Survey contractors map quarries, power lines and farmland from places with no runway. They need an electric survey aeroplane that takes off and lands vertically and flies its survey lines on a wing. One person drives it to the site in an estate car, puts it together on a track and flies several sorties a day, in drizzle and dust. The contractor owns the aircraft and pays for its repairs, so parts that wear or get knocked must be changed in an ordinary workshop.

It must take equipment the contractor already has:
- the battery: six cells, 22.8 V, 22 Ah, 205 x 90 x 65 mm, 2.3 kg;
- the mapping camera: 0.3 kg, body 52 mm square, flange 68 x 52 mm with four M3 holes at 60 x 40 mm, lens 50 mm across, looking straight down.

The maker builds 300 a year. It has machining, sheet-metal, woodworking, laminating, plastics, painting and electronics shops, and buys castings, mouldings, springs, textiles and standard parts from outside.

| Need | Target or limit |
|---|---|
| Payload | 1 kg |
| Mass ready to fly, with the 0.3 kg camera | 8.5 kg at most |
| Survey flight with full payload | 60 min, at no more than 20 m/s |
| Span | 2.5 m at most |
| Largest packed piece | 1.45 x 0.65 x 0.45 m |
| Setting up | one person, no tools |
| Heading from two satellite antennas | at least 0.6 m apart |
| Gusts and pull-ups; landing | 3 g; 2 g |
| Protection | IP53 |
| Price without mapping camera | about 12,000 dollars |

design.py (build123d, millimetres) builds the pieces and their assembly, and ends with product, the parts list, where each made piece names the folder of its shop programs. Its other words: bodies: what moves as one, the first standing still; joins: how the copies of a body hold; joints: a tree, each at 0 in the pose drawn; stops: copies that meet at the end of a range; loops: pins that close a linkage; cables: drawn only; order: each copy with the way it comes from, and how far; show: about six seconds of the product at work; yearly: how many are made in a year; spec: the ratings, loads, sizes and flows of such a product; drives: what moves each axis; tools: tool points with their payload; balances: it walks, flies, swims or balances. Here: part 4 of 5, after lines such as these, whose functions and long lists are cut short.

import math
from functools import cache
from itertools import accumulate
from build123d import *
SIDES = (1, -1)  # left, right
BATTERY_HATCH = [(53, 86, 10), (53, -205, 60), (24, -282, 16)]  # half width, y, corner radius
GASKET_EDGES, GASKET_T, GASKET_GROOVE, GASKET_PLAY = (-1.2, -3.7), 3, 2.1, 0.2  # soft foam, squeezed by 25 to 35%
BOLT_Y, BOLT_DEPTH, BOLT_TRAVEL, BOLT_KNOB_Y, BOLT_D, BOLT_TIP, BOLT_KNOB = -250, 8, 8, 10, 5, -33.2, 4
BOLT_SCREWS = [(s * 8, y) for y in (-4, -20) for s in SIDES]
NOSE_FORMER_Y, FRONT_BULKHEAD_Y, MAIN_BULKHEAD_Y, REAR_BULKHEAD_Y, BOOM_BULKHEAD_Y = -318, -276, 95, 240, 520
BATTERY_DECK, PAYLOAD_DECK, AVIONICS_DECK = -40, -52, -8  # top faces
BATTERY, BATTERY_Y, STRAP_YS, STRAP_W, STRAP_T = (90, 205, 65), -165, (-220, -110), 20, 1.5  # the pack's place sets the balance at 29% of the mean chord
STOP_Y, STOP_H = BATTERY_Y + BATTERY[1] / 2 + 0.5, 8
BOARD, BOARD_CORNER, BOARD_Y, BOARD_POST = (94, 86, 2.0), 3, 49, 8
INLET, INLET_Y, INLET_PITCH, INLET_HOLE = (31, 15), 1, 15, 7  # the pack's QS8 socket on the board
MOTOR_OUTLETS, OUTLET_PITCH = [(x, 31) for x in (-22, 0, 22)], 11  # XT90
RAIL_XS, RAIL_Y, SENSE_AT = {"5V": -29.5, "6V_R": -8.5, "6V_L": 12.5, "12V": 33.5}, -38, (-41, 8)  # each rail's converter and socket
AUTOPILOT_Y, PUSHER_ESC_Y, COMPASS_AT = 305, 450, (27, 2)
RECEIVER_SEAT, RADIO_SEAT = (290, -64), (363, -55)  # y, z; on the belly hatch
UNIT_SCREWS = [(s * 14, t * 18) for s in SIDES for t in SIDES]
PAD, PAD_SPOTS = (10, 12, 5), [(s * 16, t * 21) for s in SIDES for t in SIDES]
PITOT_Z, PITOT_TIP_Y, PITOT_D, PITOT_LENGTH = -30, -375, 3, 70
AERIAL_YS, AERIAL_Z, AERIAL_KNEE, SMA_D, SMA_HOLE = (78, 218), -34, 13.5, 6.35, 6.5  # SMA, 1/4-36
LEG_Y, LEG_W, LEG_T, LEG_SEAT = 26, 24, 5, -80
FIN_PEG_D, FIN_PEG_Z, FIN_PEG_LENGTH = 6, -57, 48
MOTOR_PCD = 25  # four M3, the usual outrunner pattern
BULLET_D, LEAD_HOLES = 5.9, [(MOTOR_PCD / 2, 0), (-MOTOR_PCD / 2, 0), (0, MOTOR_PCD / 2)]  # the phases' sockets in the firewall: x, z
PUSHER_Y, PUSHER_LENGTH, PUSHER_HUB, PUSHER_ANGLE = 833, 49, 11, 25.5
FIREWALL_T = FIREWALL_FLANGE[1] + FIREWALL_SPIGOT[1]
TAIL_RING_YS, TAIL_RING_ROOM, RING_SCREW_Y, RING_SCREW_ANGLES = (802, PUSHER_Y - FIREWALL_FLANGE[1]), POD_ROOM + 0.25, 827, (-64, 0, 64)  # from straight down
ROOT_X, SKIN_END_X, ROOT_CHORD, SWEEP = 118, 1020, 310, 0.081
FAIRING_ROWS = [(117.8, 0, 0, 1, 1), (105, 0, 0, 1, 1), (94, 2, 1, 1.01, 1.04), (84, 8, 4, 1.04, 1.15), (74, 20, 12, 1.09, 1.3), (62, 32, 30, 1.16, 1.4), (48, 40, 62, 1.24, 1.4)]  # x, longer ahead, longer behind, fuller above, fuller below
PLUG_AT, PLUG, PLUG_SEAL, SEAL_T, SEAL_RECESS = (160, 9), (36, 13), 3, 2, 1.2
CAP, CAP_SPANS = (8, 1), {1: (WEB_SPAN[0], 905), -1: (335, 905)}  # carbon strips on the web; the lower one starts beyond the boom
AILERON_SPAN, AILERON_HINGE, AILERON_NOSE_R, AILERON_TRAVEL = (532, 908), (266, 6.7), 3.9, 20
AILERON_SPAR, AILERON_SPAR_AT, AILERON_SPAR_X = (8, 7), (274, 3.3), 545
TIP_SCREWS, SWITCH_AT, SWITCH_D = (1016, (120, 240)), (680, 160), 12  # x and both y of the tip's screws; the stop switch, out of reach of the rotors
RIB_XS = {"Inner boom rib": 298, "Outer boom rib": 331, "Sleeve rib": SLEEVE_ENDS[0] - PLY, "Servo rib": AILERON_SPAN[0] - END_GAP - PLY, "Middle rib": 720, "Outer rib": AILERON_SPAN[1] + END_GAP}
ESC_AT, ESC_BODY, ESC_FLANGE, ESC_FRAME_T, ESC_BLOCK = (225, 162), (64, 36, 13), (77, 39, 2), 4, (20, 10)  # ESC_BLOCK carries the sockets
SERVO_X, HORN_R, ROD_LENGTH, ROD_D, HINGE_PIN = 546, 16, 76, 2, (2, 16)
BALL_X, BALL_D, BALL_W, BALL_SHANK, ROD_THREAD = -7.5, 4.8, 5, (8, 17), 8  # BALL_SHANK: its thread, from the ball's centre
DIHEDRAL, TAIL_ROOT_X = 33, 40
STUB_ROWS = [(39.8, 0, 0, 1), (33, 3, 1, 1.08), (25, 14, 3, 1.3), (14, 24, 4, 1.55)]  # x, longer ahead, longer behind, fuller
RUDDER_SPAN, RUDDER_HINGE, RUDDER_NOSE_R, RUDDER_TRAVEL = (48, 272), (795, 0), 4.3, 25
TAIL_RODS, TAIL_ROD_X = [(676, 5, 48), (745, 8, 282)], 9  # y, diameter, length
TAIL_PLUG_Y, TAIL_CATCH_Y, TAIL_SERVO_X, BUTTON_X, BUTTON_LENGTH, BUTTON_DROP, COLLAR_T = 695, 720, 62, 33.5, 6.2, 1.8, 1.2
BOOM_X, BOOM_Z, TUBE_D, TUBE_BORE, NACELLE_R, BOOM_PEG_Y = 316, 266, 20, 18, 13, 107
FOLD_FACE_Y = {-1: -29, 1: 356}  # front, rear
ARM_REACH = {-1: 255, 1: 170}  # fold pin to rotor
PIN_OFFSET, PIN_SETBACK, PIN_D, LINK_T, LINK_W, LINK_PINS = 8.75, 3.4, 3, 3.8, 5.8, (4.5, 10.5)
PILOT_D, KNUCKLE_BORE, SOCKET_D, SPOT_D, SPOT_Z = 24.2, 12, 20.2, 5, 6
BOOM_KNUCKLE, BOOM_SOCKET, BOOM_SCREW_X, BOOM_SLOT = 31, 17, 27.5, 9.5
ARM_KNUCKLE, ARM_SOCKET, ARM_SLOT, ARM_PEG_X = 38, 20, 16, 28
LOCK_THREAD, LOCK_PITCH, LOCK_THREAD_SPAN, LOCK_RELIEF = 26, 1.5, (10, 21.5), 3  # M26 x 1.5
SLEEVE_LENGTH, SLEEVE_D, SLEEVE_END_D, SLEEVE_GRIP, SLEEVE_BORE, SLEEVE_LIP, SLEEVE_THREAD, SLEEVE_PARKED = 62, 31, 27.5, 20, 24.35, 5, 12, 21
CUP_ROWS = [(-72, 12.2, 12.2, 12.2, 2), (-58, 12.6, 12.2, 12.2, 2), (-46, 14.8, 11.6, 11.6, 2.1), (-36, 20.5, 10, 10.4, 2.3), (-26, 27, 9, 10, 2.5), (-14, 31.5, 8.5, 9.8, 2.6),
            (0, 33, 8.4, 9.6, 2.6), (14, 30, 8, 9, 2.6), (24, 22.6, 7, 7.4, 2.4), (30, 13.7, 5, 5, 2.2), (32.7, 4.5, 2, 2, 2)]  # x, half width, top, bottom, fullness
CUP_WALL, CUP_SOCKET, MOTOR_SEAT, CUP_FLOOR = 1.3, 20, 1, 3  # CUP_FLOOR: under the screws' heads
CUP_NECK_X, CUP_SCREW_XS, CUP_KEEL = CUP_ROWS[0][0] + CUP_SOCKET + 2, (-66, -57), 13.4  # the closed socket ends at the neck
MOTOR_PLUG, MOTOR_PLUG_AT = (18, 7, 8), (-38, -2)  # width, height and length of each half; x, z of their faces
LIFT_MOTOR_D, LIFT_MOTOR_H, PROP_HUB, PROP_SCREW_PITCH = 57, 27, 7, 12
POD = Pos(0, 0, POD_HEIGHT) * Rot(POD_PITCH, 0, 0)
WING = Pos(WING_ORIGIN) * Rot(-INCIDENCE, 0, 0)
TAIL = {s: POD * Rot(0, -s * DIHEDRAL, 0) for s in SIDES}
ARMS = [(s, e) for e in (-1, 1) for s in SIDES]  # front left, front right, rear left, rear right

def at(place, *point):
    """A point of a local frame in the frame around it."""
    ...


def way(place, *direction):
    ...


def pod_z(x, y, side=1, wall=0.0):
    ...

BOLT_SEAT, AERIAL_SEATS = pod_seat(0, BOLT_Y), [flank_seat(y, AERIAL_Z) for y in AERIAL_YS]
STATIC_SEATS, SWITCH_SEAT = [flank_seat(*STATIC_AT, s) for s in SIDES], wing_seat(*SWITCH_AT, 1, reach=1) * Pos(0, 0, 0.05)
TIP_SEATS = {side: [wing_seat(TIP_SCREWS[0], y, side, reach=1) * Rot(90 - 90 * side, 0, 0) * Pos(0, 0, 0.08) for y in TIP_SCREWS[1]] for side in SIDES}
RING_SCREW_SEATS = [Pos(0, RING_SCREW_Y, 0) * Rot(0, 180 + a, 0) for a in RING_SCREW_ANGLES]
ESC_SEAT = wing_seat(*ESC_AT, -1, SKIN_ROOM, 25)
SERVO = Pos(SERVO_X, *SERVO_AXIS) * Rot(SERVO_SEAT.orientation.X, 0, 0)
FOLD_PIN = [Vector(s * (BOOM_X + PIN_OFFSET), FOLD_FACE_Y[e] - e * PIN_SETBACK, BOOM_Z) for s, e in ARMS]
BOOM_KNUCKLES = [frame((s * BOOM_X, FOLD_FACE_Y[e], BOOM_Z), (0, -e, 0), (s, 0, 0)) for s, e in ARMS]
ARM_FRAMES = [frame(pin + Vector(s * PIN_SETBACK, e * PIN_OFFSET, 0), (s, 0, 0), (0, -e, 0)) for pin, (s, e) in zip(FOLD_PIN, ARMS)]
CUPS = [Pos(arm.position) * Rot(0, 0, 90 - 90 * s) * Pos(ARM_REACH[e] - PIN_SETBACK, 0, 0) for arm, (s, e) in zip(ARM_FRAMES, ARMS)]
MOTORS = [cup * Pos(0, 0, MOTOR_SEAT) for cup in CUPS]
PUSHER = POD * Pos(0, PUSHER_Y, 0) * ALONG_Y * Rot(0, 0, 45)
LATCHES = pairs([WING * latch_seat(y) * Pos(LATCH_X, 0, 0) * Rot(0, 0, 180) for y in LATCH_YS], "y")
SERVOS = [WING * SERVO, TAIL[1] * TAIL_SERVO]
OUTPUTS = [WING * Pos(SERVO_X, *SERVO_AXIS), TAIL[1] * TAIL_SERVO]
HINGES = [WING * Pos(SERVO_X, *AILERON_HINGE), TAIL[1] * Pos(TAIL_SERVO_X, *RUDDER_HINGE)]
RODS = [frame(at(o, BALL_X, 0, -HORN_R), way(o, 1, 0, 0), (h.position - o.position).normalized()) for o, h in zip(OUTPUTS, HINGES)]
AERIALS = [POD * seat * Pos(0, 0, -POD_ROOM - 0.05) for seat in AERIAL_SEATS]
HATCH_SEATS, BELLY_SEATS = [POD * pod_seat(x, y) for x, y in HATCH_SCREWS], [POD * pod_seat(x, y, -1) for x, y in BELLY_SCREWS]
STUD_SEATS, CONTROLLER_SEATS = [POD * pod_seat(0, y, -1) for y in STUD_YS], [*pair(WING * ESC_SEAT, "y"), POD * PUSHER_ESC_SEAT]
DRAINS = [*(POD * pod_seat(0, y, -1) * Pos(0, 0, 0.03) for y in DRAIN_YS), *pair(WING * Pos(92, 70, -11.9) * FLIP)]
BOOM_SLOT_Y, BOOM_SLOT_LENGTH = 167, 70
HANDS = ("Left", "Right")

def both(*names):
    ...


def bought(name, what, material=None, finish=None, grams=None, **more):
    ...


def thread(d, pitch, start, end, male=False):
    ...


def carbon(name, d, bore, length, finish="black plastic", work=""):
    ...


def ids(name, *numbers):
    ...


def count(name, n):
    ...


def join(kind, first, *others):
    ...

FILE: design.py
carbon("Tail spar", TAIL_RODS[1][1], 6, TAIL_RODS[1][2])
carbon("Fin peg", FIN_PEG_D, 4, FIN_PEG_LENGTH)
carbon("Aileron spar", *AILERON_SPAR, AILERON_SPAN[1] - AILERON_SPAR_X)
for name, (x0, x1) in zip(("Upper spar cap", "Lower spar cap"), CAP_SPANS.values()):
    bought(name, f"pultruded carbon fibre strip {CAP[0]} x {CAP[1]}, cut to {x1 - x0}", "carbon fibre epoxy", "black plastic", round(CAP[0] * CAP[1] * (x1 - x0) * 0.00155, 1))
for name, grams in (("Seam tape", 10), ("Left wing tape", 9), ("Right wing tape", 9), ("Tail tape", 2), ("Fin tape", 1.5)):
    bought(name, "woven glass tape 300 g/m2, cut to length, laid in epoxy", "glass fibre epoxy", "white plastic", grams)
MOTOR_THREADS = [thread(3, 0.5, (x, y, 0), (x, y, 4)) for s in SIDES for x, y in ((s * MOTOR_PCD / 2, 0), (0, s * MOTOR_PCD / 2))]
UNIT_THREADS = [thread(3, 0.5, (x, y, 0), (x, y, 5)) for x, y in UNIT_SCREWS]
LIFT_MOTOR, PUSHER_MOTOR = "brushless outrunner motor 5008, 400 KV, 26 V 42 A", "brushless outrunner motor 3530, 445 KV, 26 V 55 A, M6 shaft"
WING_SERVO, BOLT = "thin wing servo 30 x 30 x 10, metal gears, 0.7 N m and 1.7 A at 6 V, with arm", "spring hatch bolt 50 x 22, bevelled, 8 mm stroke"
LATCH, BALL_LINK = "toggle latch 44 x 17, spring-loaded bail, 60 N preload, stainless, 200 N", "ball link M2, self-locking thread, captive 4.8 ball with a 2 mm bore, 100 N"
bought("Lift motor base", LIFT_MOTOR, "aluminium 7075", "black anodised", 24, threads=MOTOR_THREADS)
bought("Lift motor windings", LIFT_MOTOR, "copper on silicon steel", "copper", 60)
bought("Lift motor bell", LIFT_MOTOR, "aluminium and steel", "aluminium", 51, threads=[thread(3, 0.5, (s * PROP_SCREW_PITCH / 2, 0, LIFT_MOTOR_H), (s * PROP_SCREW_PITCH / 2, 0, LIFT_MOTOR_H - 3.6)) for s in SIDES])
bought("Pusher base", PUSHER_MOTOR, "aluminium 7075", "black anodised", 22, threads=MOTOR_THREADS)
bought("Pusher windings", PUSHER_MOTOR, "copper on silicon steel", "copper", 108)
bought("Pusher bell", PUSHER_MOTOR, "aluminium and steel", "black anodised", 80, threads=[thread(6, 1, (0, 0, PUSHER_LENGTH + 23), (0, 0, PUSHER_LENGTH + 9), True)])
bought("Clockwise propeller", "propeller 18 x 6.5 inch, carbon, clockwise", "carbon fibre epoxy", "#2b2b2b plastic", 32)
bought("Anticlockwise propeller", "propeller 18 x 6.5 inch, carbon, anticlockwise", "carbon fibre epoxy", "#2b2b2b plastic", 32)
bought("Propeller plate", "propeller clamp plate 20 x 2, holes 12 apart", "aluminium 7075", "black anodised", 1.5)
bought("Pusher propeller", "propeller 15 x 10 inch, pusher", "PA6-GF30", "black plastic", 42)
bought("Servo", WING_SERVO, "aluminium", "black anodised", 22)
bought("Servo output", WING_SERVO, "steel", "black plastic", 1.5)
bought("Ball link", BALL_LINK, "PA6-GF30", "black plastic", 0.3, threads=[thread(ROD_D, 0.4, (0, BALL_SHANK[1], 0), (0, BALL_SHANK[0], 0))])
bought("Ball", BALL_LINK, "brass", "brass", 0.4)
bought("Latch base", LATCH, "stainless steel 304", "stainless steel", 3.5)
bought("Latch lever", LATCH, "stainless steel 304", "stainless steel", 3.5)
bought("Latch bail", LATCH, "stainless steel 304", "stainless steel", 2)
bought("Latch catch", "catch plate for toggle latch 44, 15 wide, stainless, 250 N", "stainless steel 304", "stainless steel", 1.4)
bought("Hatch bolt body", BOLT, "PA6", "black plastic", 7, threads=[thread(2, 0.4, (x, y, -4.5), (x, y, -BOLT_DEPTH - 4)) for x, y in BOLT_SCREWS])
bought("Hatch bolt", BOLT, "stainless steel 304", "blackened steel", 7)
bought("Wing controller", "dual brushless speed controller 26 V 2 x 60 A, finned base, current limit and enable input", "aluminium", "black anodised", 78)
bought("Pusher controller", "brushless speed controller 26 V 100 A, finned base, current limit and enable input", "aluminium", "black anodised", 75)
bought("Wing socket", "blind-mate socket, 2 x 90 A and 7 signal contacts of 3 A", "PBT-GF30", "black plastic", 14)
bought("Wing plug", "blind-mate plug, 2 x 90 A and 7 signal contacts of 3 A", "PBT-GF30", "black plastic", 14)
bought("Tail socket", "blind-mate socket, 3 contacts, 3 A", "PBT-GF30", "black plastic", 0.6)
bought("Tail plug", "blind-mate plug, 3 contacts, 3 A", "PBT-GF30", "black plastic", 0.7)
bought("Battery", "lithium polymer pack 6S HV 22.8 V 22 Ah, with 8 AWG leads, balance lead, 150 A slow-blow fuse, cell protection and thermistor", "lithium polymer", "#30343a plastic", 2300)  # fuse and protection are asked of its maker
bought("Battery strap", "hook-and-loop strap 20 x 400", "fabric", "black fabric", 6, flexible=True)
bought("Battery loop", f"polyester webbing {STRAP_W} x 1, cut to 240", "fabric", "red fabric", 3, flexible=True)
for name in ("Battery hatch gasket", "Centre hatch gasket"):
    bought(name, f"self-adhesive soft semi-closed-cell EPDM foam tape 2.5 x {GASKET_T}, 5 kPa at half its height, cut to length", "foam", "black foam", 0.5)
for name, length in (("Boom grommet", BOOM_KNUCKLE - BOOM_SOCKET), ("Arm grommet", ARM_KNUCKLE - ARM_SOCKET)):
    bought(name, f"silicone sleeve grommet for a {KNUCKLE_BORE} hole, bore 9, cut to {length - 0.3}", "silicone", "black rubber", 1)
bought("Root gasket", f"self-adhesive EPDM foam flange gasket for a {PLUG[0]} x {PLUG[1]} connector, {SEAL_T} thick", "foam", "black foam", 0.1)
bought("Outlet filter", "self-adhesive water-repellent vent mesh 26 x 31", "fabric", "grey fabric", 0.2)
bought("Inlet filter", "self-adhesive fine dust filter mesh, cut to 14 x 3.7", "fabric", "grey fabric", 0.02)
bought("Drain plug", "rubber plug for a 3 mm hole", "rubber EPDM", "black rubber", 0.1)
bought("Foot", f"rubber edge trim for {LEG_T} mm plate, cut to {LEG_W}", "rubber EPDM", "#c3c7cc rubber", 0.5)
bought("Sealing washer", "nylon sealing washer 3.2 x 6 x 0.5", "PA6", "white plastic", 0.01)
bought("Phase socket", "insulated bullet socket 4 mm, 60 A", "brass and PA6", "black plastic", 1.2)
bought("Phase plug", "insulated bullet plug 4 mm, 60 A", "brass and PA6", "black plastic", 1.2)
bought("Motor socket", "keyed socket, 3 x 45 A", "PA6", "yellow plastic", 2.5)
bought("Motor plug", "keyed plug, 3 x 45 A", "PA6", "yellow plastic", 2.5)
bought("Static port", "flush static port for 3 mm hose", "aluminium", "#c3c7cc anodised", 0.3)
bought("Stop switch", f"sealed latching push switch M{SWITCH_D}, IP67, 5 V 0.1 A", "aluminium", "red anodised", 5, threads=[thread(SWITCH_D, 0.75, (0, 0, -10), (0, 0, 0), True)])
bought("Switch nut", f"panel nut M{SWITCH_D} x 0.75, 14 across flats", "aluminium", "aluminium", 0.3, threads=[thread(SWITCH_D, 0.75, (0, 0, 0), (0, 0, 2))])
bought("Battery socket", "QS8 connector, board half, 110 A and 180 A for a minute", "PA6", "black plastic", 17)
bought("Battery plug", "QS8-S anti-spark connector, cable half, 110 A and 180 A for a minute", "PA6", "black plastic", 17)
bought("Autopilot", "autopilot with three inertial units and barometer, 5 V 2.5 W", "aluminium", "#d06018 anodised", 75)
bought("Damper", "self-adhesive damping pad 10 x 12 x 5", "foam", "black foam", 0.2)
bought("RTK receiver", "two-antenna RTK GNSS receiver, 5 V 1 W", "aluminium", "black anodised", 38, threads=UNIT_THREADS)
bought("Radio", "video and control air unit 2.4 and 5.8 GHz, 12 V 8 W", "aluminium", "grey anodised", 95, threads=UNIT_THREADS)
bought("Compass", "magnetic compass module, 5 V 0.1 W", "ABS", "black plastic", 6)
bought("Airspeed sensor", "differential pressure airspeed module, 5 V 0.1 W", "ABS", "black plastic", 5)
bought("Pitot tube", f"pitot tube {PITOT_D} x {PITOT_LENGTH}", "stainless steel 304", "stainless steel", 3)
bought("Nose camera", "4K camera 19 x 19 with M12 lens, 12 V 3 W", "aluminium", "black anodised", 22)
bought("Mapping camera", "mapping camera 26 MP with 25 mm lens, 12 V 8 W", "aluminium", "black anodised", 300)
bought("Antenna socket", "SMA bulkhead socket, 1/4-36", "brass", "brass", 3, threads=[thread(SMA_D, 0.706, (0, 0, 12), (0, 0, 1), True)])
bought("Antenna nut", "SMA panel nut, 1/4-36, 8 across flats", "brass", "blackened steel", 0.2, threads=[thread(SMA_D, 0.706, (0, 0, 0), (0, 0, 1.6))])
bought("GNSS antenna", "helical GNSS antenna 27 x 60, SMA", "ABS", "black plastic", 19, threads=[thread(SMA_D, 0.706, (0, 0, 0), (0, 0, 11))])
bought("Link antenna", "rod antenna 2.4 and 5.8 GHz, 170 long, hinged SMA", "ABS", "black plastic", 16, threads=[thread(SMA_D, 0.706, (0, 0, -8), (0, 0, -2))])

# ---- What moves
ARM_NAMES = ["front left", "front right", "rear left", "rear right"]
ARM_TUBES = [*count("Front arm", 2), *count("Rear arm", 2)]
LIFT_PROPS = ["Clockwise propeller-1", "Anticlockwise propeller-1", "Anticlockwise propeller-2", "Clockwise propeller-2"]
SURFACES = [f"{n}-1" for n in both("aileron", "ruddervator")]
UP = Vector(0, 0, 1)
bodies, joints, stops, loops, drives = {"airframe": []}, [], [], [], []


def joint(name, kind, on, copies_, origin, axis, **more):
    bodies[name] = copies_
    joints.append({"name": name, "type": kind, "on": on, "moves": name, "at": origin, "axis": axis, **more})


def own(name, k, n):
    """The n copies that belong to the k-th of several like groups."""
    return ids(name, *range(n * (k - 1) + 1, n * k + 1))


def of_surface(name, k):
    """The two copies that belong to the k-th control surface."""
    first = k + 2 * (k > 2)
    return ids(name, first, first + 2)


def mirrored(s, v):
    return Vector(s * v.X, v.Y, v.Z)


LOCK_TRAVEL = SLEEVE_PARKED + SLEEVE_LENGTH - SLEEVE_LIP - ARM_KNUCKLE
LOCK_TURNS = (LOCK_TRAVEL - SLEEVE_PARKED - LOCK_THREAD_SPAN[0]) / LOCK_PITCH
# While its sleeve is back, an arm stays where it is put by two disc springs that press its link against the knuckle's cheek; straight, the sleeve holds it rigid
# The drives' speeds are those with the propellers on, at the controllers' current limits; unloaded the motors would reach 10480 and 11660 rpm
for k, (name, (s, e), stock, prop) in enumerate(zip(ARM_NAMES, ARMS, ARM_TUBES, LIFT_PROPS), 1):
    arm, back = f"{name} arm", ARM_REACH[e] - PIN_SETBACK + CUP_ROWS[0][0] - SLEEVE_PARKED - SLEEVE_LENGTH
    joint(arm, "hinge", "airframe", [f"{n}-{k}" for n in ("Arm knuckle", "Arm grommet", "Arm pin", "Fold link", "Motor cup", "Cup cover", "Motor socket", "Motor plug", "Lift motor base", "Lift motor windings")]
          + [stock, *own("Link pin", k, 2), *own("Cup screw", k, 2), *own("Motor screw", k, 4)], FOLD_PIN[k - 1], UP * (s * e), range=[0, 90], holds_by=[f"Fold spring-{2 * k}", f"Fold link-{k}"])
    joint(f"{name} lock", "turn-slide", arm, [f"Lock sleeve-{k}", f"Sleeve ring-{k}"], ARM_FRAMES[k - 1].position, (-s, 0, 0), range=[-back, LOCK_TRAVEL], after={arm: 90}, holds_by=[f"Sleeve ring-{k}", stock])
    joint(f"{name} rotor", "hinge", arm, [f"Lift motor bell-{k}", prop, f"Propeller plate-{k}", *own("Propeller screw", k, 2)], MOTORS[k - 1].position, UP * (s * e), after={arm: 90})
    stops.append({"joint": arm, "at": 90, "between": [f"Arm knuckle-{k}", f"Boom knuckle-{k}"]})
    drives.append({"joint": f"{name} rotor", "by": [f"Lift motor windings-{k}", f"Lift motor bell-{k}"], "rated": 0.6, "peak": 1.0, "speed": 6000 * 6})
    join("glue", stock, f"Arm knuckle-{k}", f"Motor cup-{k}")
    join("glue", f"Arm knuckle-{k}", f"Arm pin-{k}")
    join("glue", f"Motor cup-{k}", f"Cup cover-{k}", f"Motor socket-{k}")
    join("press", f"Motor socket-{k}", f"Motor plug-{k}")
    join("glue", f"Fold link-{k}", *own("Link pin", k, 2))  # retaining compound
    join("glue", f"Boom-{2 - k % 2}", f"Boom knuckle-{k}")
    join("press", f"Boom knuckle-{k}", f"Fold pin-{k}", f"Boom grommet-{k}")
    join("press", f"Arm knuckle-{k}", *own("Link pin", k, 2), f"Arm grommet-{k}")
joint("pusher", "hinge", "airframe", ["Pusher bell-1", "Pusher propeller-1", "Pusher washer-1", "Pusher nut-1"], PUSHER.position, way(POD, 0, -1, 0))
drives.append({"joint": "pusher", "by": ["Pusher windings-1", "Pusher bell-1"], "rated": 0.6, "peak": 1.1, "speed": 7900 * 6})
for k, surface in enumerate(SURFACES, 1):
    name, s, i = surface[:-2].lower(), SIDES[(k - 1) % 2], (k - 1) // 2
    axis, travel = mirrored(s, way(HINGES[i], 1, 0, 0)) * s, (AILERON_TRAVEL, RUDDER_TRAVEL)[i]
    on_servo, on_horn = zip(*(of_surface(n, k) for n in ("Ball", "Ball screw", "Ball nut")))
    joint(f"{name} servo", "hinge", "airframe", [f"Servo output-{k}", *on_servo], mirrored(s, OUTPUTS[i].position), axis, range=[-travel, travel])
    joint(f"{name} rod", "hinge", f"{name} servo", [f"Pushrod-{k}", *of_surface("Ball link", k)], mirrored(s, RODS[i].position), axis)
    joint(name, "hinge", "airframe", [surface, f"Horn-{k}", *on_horn, *([f"Aileron spar-{k}"] if k < 3 else [])], mirrored(s, HINGES[i].position), axis)
    loops.append({"between": [f"{name} rod", name], "at": mirrored(s, at(RODS[i], 0, ROD_LENGTH, 0)), "axis": axis})
    drives.append({"joint": f"{name} servo", "by": [f"Servo-{k}", f"Servo output-{k}"], "rated": 0.25, "peak": 0.7, "speed": 500})
    join("glue", surface, f"Horn-{k}")
# The bolt is held shut by the spring inside the bought unit
joint("hatch bolt", "slide", "airframe", ["Hatch bolt-1"], at(POD * BOLT_SEAT, 0, 0, -BOLT_DEPTH), way(POD * BOLT_SEAT, 0, 1, 0), range=[0, BOLT_TRAVEL], holds_by=["Hatch bolt-1", "Hatch bolt body-1"])

# ---- What is bonded, pressed and tied
# Screws and nuts in metal go in with medium thread-locker; those at ABS (horns, shells, wing skins, hatches, controller frames) have a dry nylon locking patch instead, as the liquid cracks it
BULKHEADS = ["Front bulkhead-1", "Main bulkhead-1", "Rear bulkhead-1", "Boom bulkhead-1"]
FORMERS, LEG_BULKHEADS = ["Front tail former-1", "Rear tail former-1"], ["Front leg bulkhead-1", "Leg bulkhead-1"]
join("glue", "Lower shell-1", "Upper shell-1", *BULKHEADS, *FORMERS, "Nose former-1", "Battery tray-1", "Avionics tray-1", "Tail ring-1", "Camera bezel-1", "Fin root-1")
join("glue", "Lower shell-1", *LEG_BULKHEADS, *count("Seam tape", 2), *count("Static port", 2), "Belly hatch frame-1", "Outlet filter-1")
join("glue", "Upper shell-1", "Main bulkhead-1", "Boom bulkhead-1", *FORMERS, "Tail ring-1", *count("Seam tape", 2), "Battery hatch frame-1", "Centre hatch frame-1", *ids("Antenna socket", 1, 2), *(f"{n}-1" for n in both("root fairing", "tail stub")))
join("glue", "Battery tray-1", *BULKHEADS[:2], *LEG_BULKHEADS, "Battery stop-1")
join("glue", "Avionics tray-1", *BULKHEADS[2:], *count("Damper", 4))
join("glue", "Autopilot-1", *count("Damper", 4))
join("glue", "Battery hatch-1", "Bolt pad-1", "Hatch tongue-1", *count("Hatch rib", 2))
join("glue", "Battery hatch frame-1", "Battery hatch gasket-1")
join("glue", "Centre hatch frame-1", "Centre hatch gasket-1")
join("glue", "Leg bar-1", *LEG_BULKHEADS)
join("glue", "Leg-1", "Foot-1")
join("glue", "Leg-2", "Foot-2")
join("press", "Lower shell-1", *count("Drain plug", 5))
join("glue", "Fin peg-1", "Fin root-1", "Front tail former-1")
join("glue", "Left fin skin-1", "Right fin skin-1", "Fin root-1", "Fin tape-1")
join("glue", "Right fin skin-1", "Fin root-1", "Fin tape-1")
join("press", "Lens ring-1", "Nose camera-1", "Camera bezel-1")
join("snap", "Camera bezel-1", "Nose camera-1")
join("glue", "Nose former-1", "Pitot tube-1", "Compass-1")
join("glue", "Front bulkhead-1", "Airspeed sensor-1")
join("glue", "Firewall-1", *count("Phase socket", 3))
for k in (1, 2, 3):
    join("press", f"Phase socket-{k}", f"Phase plug-{k}")
join("press", "Belly hatch frame-1", *count("Belly insert", 6))
join("press", "Belly hatch-1", *own("Controller insert", 3, 4))
join("solder", "Power board-1", "Battery socket-1")
join("glue", "Battery-1", "Battery loop-1")
join("press", "Centre hatch frame-1", *count("Hatch insert", 4))
join("press", "Battery socket-1", "Battery plug-1")
join("tie", "Battery-1", *count("Battery strap", 2))
join("tie", "Battery tray-1", *count("Battery strap", 2))
for k, hand in enumerate(HANDS, 1):
    ribs, root = [f"{n}-{k}" for n in RIB_XS], f"{hand} root rib-1"
    join("glue", f"Spar cheek-{k}", *BULKHEADS[1:3], "Payload plate-1", "Main joiner-1", "Rear joiner-1")
    join("glue", f"{hand} root fairing-1", "Main joiner-1", "Rear joiner-1", f"Wing socket-{k}")
    join("glue", f"{hand} tail stub-1", f"Tail socket-{k}")
    join("glue", f"{hand} root fairing-1", f"Inlet filter-{k}")
    join("press", f"{hand} root fairing-1", f"Drain plug-{k + 5}")
    join("glue", f"Tail button-{k}", f"Button collar-{k}")
    for skin in (f"{hand} wing upper skin-1", f"{hand} wing lower skin-1"):
        join("glue", skin, root, *ribs, f"Spar web-{k}", f"Rear web-{k}", f"{hand} wing tape-1", f"Rear boom bush-{k}")
    for face in ("upper", "lower"):
        join("glue", f"{face.title()} spar cap-{k}", f"Spar web-{k}", f"{hand} wing {face} skin-1")
    join("glue", f"{hand} aileron-1", f"Aileron spar-{k}")
    join("glue", f"Boom clamp-{k}", f"Boom pin-{k}")
    join("glue", f"{hand} wing lower skin-1", f"{hand} wing upper skin-1", f"Controller frame-{k}", f"Servo mount-{k}", f"Front boom bush-{k}")
    join("glue", f"Main sleeve-{k}", root, *ribs[:3], f"Boom clamp-{k}")
    join("glue", f"Rear sleeve-{k}", root, ribs[0])
    join("glue", f"Boom-{k}", f"Boom clamp-{k}", f"Front boom bush-{k}", f"Rear boom bush-{k}")
    join("glue", root, f"Wing plug-{k}", f"Root gasket-{k}")
    join("glue", f"Wing spar-{k}", root, *ribs[:4])
    join("glue", f"Spar web-{k}", *ribs)  # epoxy in each halving joint, with a fillet in its four corners
    join("glue", ribs[3], f"Hinge pin-{k}")
    join("glue", ribs[5], f"Hinge pin-{k + 2}")
    for skin in (f"{hand} tail upper skin-1", f"{hand} tail lower skin-1"):
        join("glue", skin, f"{hand} tail root rib-1", f"Tail outer rib-{k}", f"Tail web-{k}", f"Tail tape-{k}")
    join("glue", f"{hand} tail upper skin-1", f"{hand} tail lower skin-1")
    join("glue", f"{hand} tail root rib-1", f"Tail pin-{k}", f"Tail spar-{k}", f"Tail plug-{k}", f"Hinge pin-{k + 4}")
    join("glue", f"Tail outer rib-{k}", f"Tail spar-{k}", f"Hinge pin-{k + 6}")
    join("press", f"Controller frame-{k}", *own("Controller insert", k, 4))
    join("press", f"Servo mount-{k}", *of_surface("Servo insert", k))
    join("press", f"{hand} tail root rib-1", *of_surface("Servo insert", k + 2))
    join("snap", f"{hand} tail root rib-1", f"{hand} tail stub-1")


# ---- Order of assembly
# The cheeks are bonded with both joiners through them; the joiners then locate the fairings, and each tail panel its stub
def put(names, direction=None, travel=30, **more):
    return {"put": [names] if isinstance(names, str) else names, **({"from": direction, "travel": travel} if direction is not None else {}), **more}


def group(name, steps, direction, travel=30, **more):
    return [{"group": name, "steps": steps}, put(f"@{name}", direction, travel, **more)]


def each(names, places, travel=15):
    """Screws and inserts, each along its own axis."""
    return [put(n, way(p, 0, 0, 1), travel) for n, p in zip(names, places)]


def surface_steps(k, aft, out, up):
    """A control surface between its pins."""
    inner, outer = of_surface("Hinge pin", k)
    spar = [put(f"Aileron spar-{k}", out, 370)] if k < 3 else []
    return [*group(f"surface {k}", [put(SURFACES[k - 1]), *spar, put(f"Horn-{k}", -up)], aft, 60), put(inner, -out, 20), put(outer, out, 20)]


def servo_steps(k, cover, out, down):
    """A servo goes in through the closed skin, then its cover and its linkage."""
    along = mirrored(SIDES[(k - 1) % 2], way(RODS[k > 2], 0, 1, 0))
    linkage = [put(f"Pushrod-{k}"), *(put([link, ball], along * end, 10) for link, ball, end in zip(of_surface("Ball link", k), of_surface("Ball", k), (-1, 1)))]
    return [put([f"Servo-{k}", f"Servo output-{k}"], down), put(cover, down), put(of_surface("Servo screw", k), down, 15), *group(f"linkage {k}", linkage, down, 12),
            put(of_surface("Ball screw", k), out, 11), put(of_surface("Ball nut", k), -out, 4)]


def arm_steps(k):
    (s, e), out = ARMS[k - 1], Vector(ARMS[k - 1][0], 0, 0)
    steps = [put(f"Motor cup-{k}"), put(f"Motor socket-{k}", UP), put(f"Cup cover-{k}", UP), put(ARM_TUBES[k - 1], -out), put(own("Cup screw", k, 2), -UP, 10),
             *group(f"lock {k}", [put(f"Lock sleeve-{k}"), put(f"Sleeve ring-{k}", out, 8)], -out, 70), *group(f"arm knuckle {k}", [put(f"Arm knuckle-{k}"), put(f"Arm grommet-{k}", out)], -out, 40),
             put(f"Arm pin-{k}", UP, aside={f"{n}-{k}": out * 10 for n in ("Lock sleeve", "Sleeve ring")}), put(f"Fold link-{k}", -out, 20), put(own("Link pin", k, 2), way(ARM_FRAMES[k - 1], 0, 0, 1), 20),
             put(f"Motor plug-{k}", path=[out * 15.5, UP * 20]), put([f"Lift motor {n}-{k}" for n in ("base", "windings", "bell")], UP), put(own("Motor screw", k, 4), -UP, 20),
             put(LIFT_PROPS[k - 1], UP), put(f"Propeller plate-{k}", UP), put(own("Propeller screw", k, 2), UP, 20)]
    top, bottom = own("Knuckle screw", k, 2)
    pin_way = way(BOOM_KNUCKLES[k - 1], 0, 0, 1)
    knuckle = [put(f"Boom knuckle-{k}"), put(f"Boom grommet-{k}", (0, -e, 0))]
    return [*group(f"boom knuckle {k}", knuckle, (0, e, 0)), put(top, pin_way, 10), put(bottom, -pin_way, 10), *(put(n, out, 10) for n in own("Fold spring", k, 2)),
            *group(f"arm {k}", steps, out, 12), put(f"Fold pin-{k}", pin_way, 20)]


def wing_steps(k):
    hand, out, aft, up = HANDS[k - 1], Vector(SIDES[k - 1], 0, 0), way(WING, 0, 1, 0), way(WING, 0, 0, 1)
    under_servo, under_controller, ribs = way(SERVOS[0], 0, 0, -1), way(WING * ESC_SEAT, 0, 0, -1), [f"{n}-{k}" for n in RIB_XS]
    lower = [put(f"{hand} wing lower skin-1"), *group(f"servo mount {k}", [put(f"Servo mount-{k}"), put(of_surface("Servo insert", k), under_servo, 12)], up),
             *group(f"controller frame {k}", [put(f"Controller frame-{k}"), put(own("Controller insert", k, 4), under_controller, 12)], up)]
    return [put(f"{hand} root rib-1"), put([f"Main sleeve-{k}", f"Rear sleeve-{k}"], out), put(f"Wing plug-{k}", -out), put(f"Root gasket-{k}", -out), put(ribs[0], out, 130), put(f"Boom clamp-{k}", out, 130),
            put(f"Boom-{k}", (0, -1, 0), 260), put(f"Boom pin-{k}", out), put(ribs[1], out, 100), put(ribs[2], out), put(f"Front boom bush-{k}", (0, -1, 0), 60), put(f"Rear boom bush-{k}", (0, 1, 0), 60),
            put(f"Spar web-{k}", up, 45), put(ribs[3], -up, 45), put(f"Wing spar-{k}", out, 420), put(ribs[4:], -up, 45), put(f"Upper spar cap-{k}", up), put(f"Lower spar cap-{k}", -up), put(f"Rear web-{k}", aft, 60),
            *surface_steps(k, aft, out, up), *group(f"lower skin {k}", lower, -up, 60), put(f"{hand} wing tape-1", up), *group(f"upper skin {k}", [put(f"{hand} wing upper skin-1"), put(f"Stop switch-{k}", SWITCH_OUT), put(f"Switch nut-{k}", -SWITCH_OUT, 20)], up, 50),
            put(f"{hand} wing tip-1", out), *each(ids("Tip screw", *range(k, 9, 2)), [WING * p for side in SIDES for p in TIP_SEATS[side]]), *servo_steps(k, f"{hand} wing servo cover-1", out, under_servo), put(f"Wing controller-{k}", under_controller), put(own("Controller screw", k, 4), under_controller, 15),
            *arm_steps(k), *arm_steps(k + 2)]


def tail_steps(k):
    hand, s = HANDS[k - 1], SIDES[k - 1]
    out, aft, up = way(TAIL[s], s, 0, 0), way(POD, 0, 1, 0), way(TAIL[s], 0, 0, 1)
    stub = [put(f"{hand} tail stub-1"), put(f"Tail button-{k}", path=[up * -BUTTON_LENGTH, out * -30]), put(f"Button collar-{k}", up), put(f"Tail socket-{k}", out)]
    return [put(f"{hand} tail root rib-1"), put(of_surface("Servo insert", k + 2), -up, 15), put([f"Tail pin-{k}", f"Tail plug-{k}"], -out), put(f"Tail spar-{k}", out, 50), put(f"Tail outer rib-{k}", out),
            put(f"Tail web-{k}", aft, 50), *surface_steps(k + 2, aft, out, up), put(f"{hand} tail lower skin-1", -up), put(f"Tail tape-{k}", up), put(f"{hand} tail upper skin-1", up),
            *servo_steps(k + 2, f"{hand} tail servo cover-1", out, -up), *group(f"stub {k}", stub, -out, 40)]


POD_UP, AFT, LEFT = way(POD, 0, 0, 1), way(POD, 0, 1, 0), Vector(1, 0, 0)
SWITCH_OUT, ESC_OUT = way(WING * SWITCH_SEAT, 0, 0, 1), way(CONTROLLER_SEATS[2], 0, 0, -1)
avionics = [put("Avionics tray-1"), put(count("Damper", 4), POD_UP), put("Autopilot-1", POD_UP)]
cradle = [put("Payload plate-1"), put("Spar cheek-1", LEFT), put("Spar cheek-2", -LEFT)]
deck = [put("Battery tray-1"), put([*count("Standoff", 4), "Battery stop-1"], POD_UP), put(count("Standoff screw", 4), -POD_UP), put("Front bulkhead-1", -AFT), put("Airspeed sensor-1", -AFT), put("Main bulkhead-1", AFT),
        *group("cradle", cradle, AFT), put("Rear bulkhead-1", AFT), *group("avionics", avionics, AFT), put("Boom bulkhead-1", AFT)]
pusher = [put("Firewall-1"), put(count("Phase socket", 3), -AFT), put(["Pusher base-1", "Pusher windings-1", "Pusher bell-1"], AFT), put(count("Pusher screw", 4), -AFT), put(count("Phase plug", 3), -AFT)]
upper = [put("Upper shell-1"), put(["Battery hatch frame-1", "Centre hatch frame-1", *ids("Antenna socket", 1, 2)], -POD_UP, 100), *each(count("Hatch insert", 4), HATCH_SEATS),
         put(["Battery hatch gasket-1", "Centre hatch gasket-1"], POD_UP)]
belly = [put("Belly hatch-1"), put(own("Controller insert", 3, 4), ESC_OUT, 12), put(["RTK receiver-1", "Radio-1"], POD_UP), put(count("Unit screw", 8), -POD_UP), put("Pusher controller-1", ESC_OUT),
         put(own("Controller screw", 3, 4), ESC_OUT, 15)]
order = [put("Lower shell-1"), put("Belly hatch frame-1", POD_UP, 100), *each(count("Belly insert", 6), BELLY_SEATS),
         *group("leg frame", [put("Leg bar-1"), put(LEG_BULKHEADS[0], -AFT), put(LEG_BULKHEADS[1], AFT)], POD_UP, 110),
         *each(count("Gimbal stud", 2), STUD_SEATS), *(put(f"Gimbal nut-{k}", way(p, 0, 0, -1), 80) for k, p in enumerate(STUD_SEATS, 1)),
         *(put(f"Antenna socket-{k}", way(p, 0, 0, -1)) for k, p in enumerate(AERIALS, 3)), *each(count("Antenna nut", 2), AERIALS),
         *(put(f"Static port-{k}", way(POD * p, 0, 0, -1)) for k, p in enumerate(STATIC_SEATS, 1)),
         *group("deck", deck, POD_UP, 120), *group("nose former", [put("Nose former-1"), put("Compass-1", AFT)], POD_UP, 70), put([*FORMERS, "Tail ring-1"], POD_UP, 70), put("Pitot tube-1", -AFT, 100),
         *group("nose", [put("Camera bezel-1"), put("Lens ring-1", -AFT, 8)], POD_UP), put(count("Seam tape", 2), POD_UP, 100), *group("upper shell", upper, POD_UP, 100),
         put("Fin peg-1", -POD_UP, 40), put("Fin root-1", -POD_UP, 60), put("Left fin skin-1", LEFT), put("Fin tape-1", -LEFT), put("Right fin skin-1", -LEFT), put(["Main joiner-1", "Rear joiner-1"], LEFT, 370)]
for k, (hand, s) in enumerate(zip(HANDS, SIDES), 1):
    fairing = [put(f"{hand} root fairing-1"), put(f"Wing socket-{k}", LEFT * s)]
    for n in (k, k + 2):
        fairing += [put(f"Latch catch-{n}", way(LATCHES[n - 1], 0, 0, 1), 20), put(own("Catch screw", n, 2), way(LATCHES[n - 1], 0, 0, 1), 20)]
    order += [*group(f"fairing {k}", fairing, LEFT * s, 240), *group(f"wing {k}", wing_steps(k), LEFT * s, 170), *group(f"tail {k}", tail_steps(k), way(TAIL[s], s, 0, 0), 40)]
for k, place in enumerate(LATCHES, 1):
    order += [put([f"Latch {n}-{k}" for n in ("base", "lever", "bail")], path=[way(place, 2.8, 0, 0), way(place, 0, 0, 25)]), put(own("Latch screw", k, 2), way(place, 0, 0, 1), 20)]
# All that follows goes into the closed airframe, and comes out again the same way
HATCH_HINGE_Y = BATTERY_HATCH[0][1] - 2.7

order += [put("Leg-1", LEFT, 65), put("Leg-2", -LEFT, 65), put(count("Leg screw", 4), -POD_UP), *group("pusher", pusher, AFT), *each(count("Firewall screw", 3), [POD * p for p in RING_SCREW_SEATS]),
          put("Nose camera-1", path=[AFT * 150, POD_UP * 100]), *group("board", [put("Power board-1"), put("Battery socket-1", POD_UP)], None, path=[POD_UP * 30, AFT * -20, POD_UP * 100]),
          put(count("Board screw", 4), POD_UP, 120), *group("belly hatch", belly, -POD_UP, 70), *each(count("Belly screw", 6), BELLY_SEATS),
          *group("battery", [put("Battery-1"), put("Battery loop-1", POD_UP, 70)], None, path=[POD_UP * (STOP_H + 1), AFT * 60, POD_UP * 130]), put(count("Battery strap", 2), in_place="wound"),
          put("Battery plug-1", POD_UP, 110), put(["Hatch bolt body-1", "Hatch bolt-1"], path=[way(POD * BOLT_SEAT, 0, 9, 0), POD_UP * 30]),
          *group("battery hatch", [put("Battery hatch-1"), put(["Bolt pad-1", "Hatch tongue-1", *count("Hatch rib", 2)], -POD_UP)], None,
                 turn={"at": at(POD, 0, HATCH_HINGE_Y, pod_z(0, HATCH_HINGE_Y) - 2.3), "axis": -LEFT, "angle": 3}, path=[AFT * -7.5 + POD_UP * 0.9, POD_UP * 60]),
          put(count("Hatch bolt screw", 4), way(POD * BOLT_SEAT, 0, 0, 1), 15), put("Centre hatch-1", POD_UP), *each(count("Sealing washer", 4), HATCH_SEATS), *each(count("Hatch screw", 4), HATCH_SEATS),
          put("Mapping camera-1", -POD_UP, 100), put("Bay cover-1", -POD_UP, 50), put(count("Camera screw", 4), -POD_UP, 50), put(["Outlet filter-1", *count("Foot", 2)], -POD_UP, 15),
          put(count("Inlet filter", 2), way(WING, 0, 0, 1), 15), *each(count("Drain plug", 7), DRAINS),
          put(count("GNSS antenna", 2), POD_UP), *each(count("Link antenna", 2), AERIALS), put("Pusher propeller-1", AFT), put("Pusher washer-1", AFT), put("Pusher nut-1", AFT)]


# ---- Harness
# The controllers limit the phase current to 42 A for a lift motor and 55 A for the pusher, which draws 33 A and 45 A from the pack; full throttle is reached at these limits.
# Motor rail, pack voltage: an XT90 and a 10 AWG pair for each wing's dual 60 A controller (66 A at most, through the 90 A root connector), and for the 100 A pusher controller.
# A root connector's seven signal contacts: front throttle, rear throttle, enable and signal ground for the controller; 6 V, ground and pulse for the aileron's servo.
# Three 16 AWG phases run from a controller through boom, fold and arm to a plug in each motor cup, three of 14 AWG down the tail cone to plugs in the firewall; the controllers sense and brake the rotors.
# A 10 A blade fuse on the power board feeds the rails below.
# 5 V 3 A from the power board: autopilot, and through it the RTK receiver, compass and airspeed sensor. A second lead brings it the pack's voltage and current.
# 6 V 5 A from the power board, twice: the left and the right half of the autopilot's servo rail, each with one aileron's and one ruddervator's servo (3.4 A stalled) and their potentiometers.
# 12 V 3 A from the power board: radio, nose camera and mapping camera.
# Stop: either latching switch on the outer wings grounds the enable line, which all three controllers hold up and which runs in their signal leads; it stays in while the hatch is open. The autopilot reads the line for the handset, and ends the controllers' signals while it is down.
# In flight the handset's motor stop ends the controllers' signals; pulling the QS8 plug cuts every rail.
cables = []
X, Y, Z = Vector(1, 0, 0), Vector(0, 1, 0), Vector(0, 0, 1)


def run(place, *points, s=1, body="airframe"):
    """Points of a cable in a local frame: x, y, z, direction."""
    return [[body, mirrored(s, at(place, x, y, z)), mirrored(s, way(place, *Vector(direction).normalized()))] for x, y, z, direction in points]


def cable(d, colour, *runs):
    cables.append({"d": d, "finish": f"{colour} rubber", "through": [point for r in runs for point in r]})


BOARD_TOP, TRAY_TOP, PUSHER_ESC = BATTERY_DECK + BOARD_POST + BOARD[2], AVIONICS_DECK + PAD[2] + 9, CONTROLLER_SEATS[2]
RAIL = {name: (x, BOARD_Y + RAIL_Y, BOARD_TOP, Z) for name, x in RAIL_XS.items()}
PILOT_FRONT, PILOT_BACK, SOCKET_BACK = AUTOPILOT_Y - 38, AUTOPILOT_Y + 38, FAIRING_ROWS[0][0] - 12
ESC_SOCKET_X, ESC_SOCKET_Z = ESC_BLOCK[0] / 2 - 6, ESC_BODY[2] + ESC_BLOCK[1] / 2
RECEIVER_FRONT, RADIO_FRONT = (RECEIVER_SEAT[0] - 22, RECEIVER_SEAT[1] + 7), (RADIO_SEAT[0] - 29, RADIO_SEAT[1] + 11)
for pole, colour in ((1, "red"), (-1, "black")):
    x, y, z = -pole * INLET_PITCH / 2, BOARD_Y + MOTOR_OUTLETS[0][1] - pole * OUTLET_PITCH / 2, 8 + 3 * pole
    cable(6.5, colour, run(POD, (x, BATTERY_Y + BATTERY[1] / 2, 15, Y), (x, 22, 32, Y), (x, BOARD_Y + INLET_Y, BOARD_TOP + 34, -Z)))
    cable(5.2, colour, run(POD, (0, y, BOARD_TOP, Z), (0, y, -16, Z), (0, y + z + 16, z, Y), (3 * pole, 188, 2, Y), (3 * pole, 242, -22, Y), (3 * pole, 388, -26, Y)),
          run(PUSHER_ESC, (-ESC_BLOCK[0], -3 * pole, ESC_SOCKET_Z, X), (-ESC_SOCKET_X, -3 * pole, ESC_SOCKET_Z, X)))
    for s in SIDES:
        x, v, w = MOTOR_OUTLETS[2][0], PLUG_AT[0] + 2.7 * pole - 1, PLUG_AT[1] - 2
        cable(5.2, colour, run(POD, (x, y, BOARD_TOP, Z), (x, y, -16, Z), (x, y + z + 16, z, Y), (x - 2.7 * pole, 135, 17, (0, 1, 0.4)), s=s), run(WING, (48, v, w, X), (SOCKET_BACK, v, w, X), s=s))
        cable(5.2, colour, run(WING, (ROOT_X + 12, v, w, X), s=s), run(WING * ESC_SEAT, (-ESC_BODY[0] / 2, 3 * pole, ESC_SOCKET_Z, X), (-ESC_SOCKET_X, 3 * pole, ESC_SOCKET_Z, X), s=s))
for s in SIDES:
    y, z = PLUG_AT[0] + 3, PLUG_AT[1] + 3.5
    cable(3, "grey", run(POD, (13, PILOT_FRONT, TRAY_TOP, -Y), (22, 225, 12, -Y), (24, 190, 20, -Y), s=s), run(WING, (46, y, z, X), (SOCKET_BACK, y, z, X), s=s))
    cable(2.5, "grey", run(WING, (ROOT_X + 12, y + 6, PLUG_AT[1], X), s=s), run(WING * ESC_SEAT, (-ESC_BODY[0] / 2, 13, ESC_SOCKET_Z, X), (-ESC_SOCKET_X, 13, ESC_SOCKET_Z, X), s=s))
    for colour, v in (("brown", -1.3), ("red", 0), ("orange", 1.3)):  # the servos' three cores
        cable(1.2, colour, run(WING, (ROOT_X + 12, y + 2 + v, z, X), (ESC_AT[0] - 15, 163 + v, 19.5, X), (290, 163 + v, 18, X), (340, 163 + v, 16, X), (RIB_XS["Servo rib"], 153 + v, 10, X), s=s),
              run(WING * SERVO, (5 - v, -20, 0, Y), s=s))
        cable(1.2, colour, run(POD, (13 - v, PILOT_BACK, TRAY_TOP, Y), (14 - v, 430, 16, Y), (8 - v, BOOM_BULKHEAD_Y, 17, Y), (5 - v, TAIL_RODS[0][0] + 4, 16, Y), s=s),
              run(TAIL[1], (22, TAIL_PLUG_Y + v, 0, X), (STUB_ROWS[0][0] - 6, TAIL_PLUG_Y + v, 0, X), s=s))
        cable(1.2, colour, run(TAIL[1], (TAIL_ROOT_X + 6, TAIL_PLUG_Y + v, -0.5, X), (TAIL_SERVO_X, TAIL_PLUG_Y + 5 + v, -1, X), s=s))
for k, (name, (s, e)) in enumerate(zip(ARM_NAMES, ARMS)):
    arm, boom, y = f"{name} arm", Pos(BOOM_X, 0, BOOM_Z), ESC_AT[1] - 9 * e
    for colour, u, v, beside, row in (("red", 1.45, 0.85, (3.1, 1.5), 5), ("black", -1.45, 0.85, (-3.1, 0.85), -5), ("yellow", 0, -1.7, (3.1, -1.5), 0)):  # outboard and up in the bundle; beside the arm's pin; in the plug
        hand, past = -s * e, [(u, BOOM_PEG_Y + d, math.copysign(3.1, v), -Y) for d in (3, -3)] if e < 0 else []
        slack = [(u, FOLD_FACE_Y[e] - e * d, v + rise, Y * e) for d, rise in ((95, 4.5), (70, -4.5), (45, 0))]  # takes up what the fold frees
        cable(2.8, colour, run(WING * ESC_SEAT, (ESC_SOCKET_X, -e * (9 + row), ESC_SOCKET_Z, X), (ESC_BODY[0] / 2, -e * (9 + row), ESC_SOCKET_Z, X), s=s),
              run(WING, (BOOM_X - 16, y - e * u, 11 + v, X), (BOOM_X + u, y + 16 * e, 8 + v, (0, e, -0.5)), s=s), run(boom, (u, BOOM_SLOT_Y + 34 * e, v, Y * e), *past, *slack, s=s),
              run(BOOM_KNUCKLES[k], (BOOM_KNUCKLE - 10, u, -hand * v, -X), (5.5, u, -hand * v, -X)),
              run(ARM_FRAMES[k], (-0.8, u, hand * v, X), (ARM_SLOT, (u + beside[0]) / 2, hand * (v + beside[1]) / 2, X), (ARM_PEG_X, beside[0], hand * beside[1], X), body=arm),
              run(CUPS[k], (CUP_NECK_X - 14, hand * beside[0], beside[1] - 1, X), (MOTOR_PLUG_AT[0] - MOTOR_PLUG[2], hand * (beside[0] + row) / 2, MOTOR_PLUG_AT[1] + beside[1], X), body=arm))
        cable(2.8, colour, run(CUPS[k], (MOTOR_PLUG_AT[0] + MOTOR_PLUG[2], row * 0.6, MOTOR_PLUG_AT[1], X), (-16 - v, u, MOTOR_SEAT + 7, (0.4, 0, 1)), body=arm))
for colour, (x, z), (end_x, end_z) in zip(("red", "black", "yellow"), ((13, -7.5), (-13, -7.5), (0, 16)), LEAD_HOLES):
    slack = [(x * 0.4, y, z * 0.2 + rise, Y) for y, rise in ((BOOM_BULKHEAD_Y + 6, -23), (565, 16), (610, -20))]  # lets the firewall be drawn out and unplugged
    cable(3.5, colour, run(PUSHER_ESC, (ESC_SOCKET_X, -x * 0.35, ESC_SOCKET_Z, X), (ESC_BODY[0] / 2, -x * 0.35, ESC_SOCKET_Z, X)),
          run(POD, *slack, (x, TAIL_RODS[0][0] - 8, z, Y), (x, TAIL_RODS[1][0] + 8, z, Y), (end_x, TAIL_RING_YS[0], end_z, Y), (end_x, PUSHER_Y - FIREWALL_T - 9, end_z, Y)))
    cable(3.5, colour, run(POD, (end_x, PUSHER_Y, end_z, Y), (end_x, PUSHER_Y + 7, end_z, Y)))


def forward(s, z):
    """Past the mapping camera and along the battery's side."""
    return run(POD, (24, REAR_BULKHEAD_Y + 2, z - 32, (0.3, -1, 0.3)), (36, 200, z - 18, (0, -1, 0.2)), (36, 135, z - 5, -Y), (34, MAIN_BULKHEAD_Y, z, -Y), (49, 0, z, -Y), (49, FRONT_BULKHEAD_Y + 14, z, -Y), s=s)
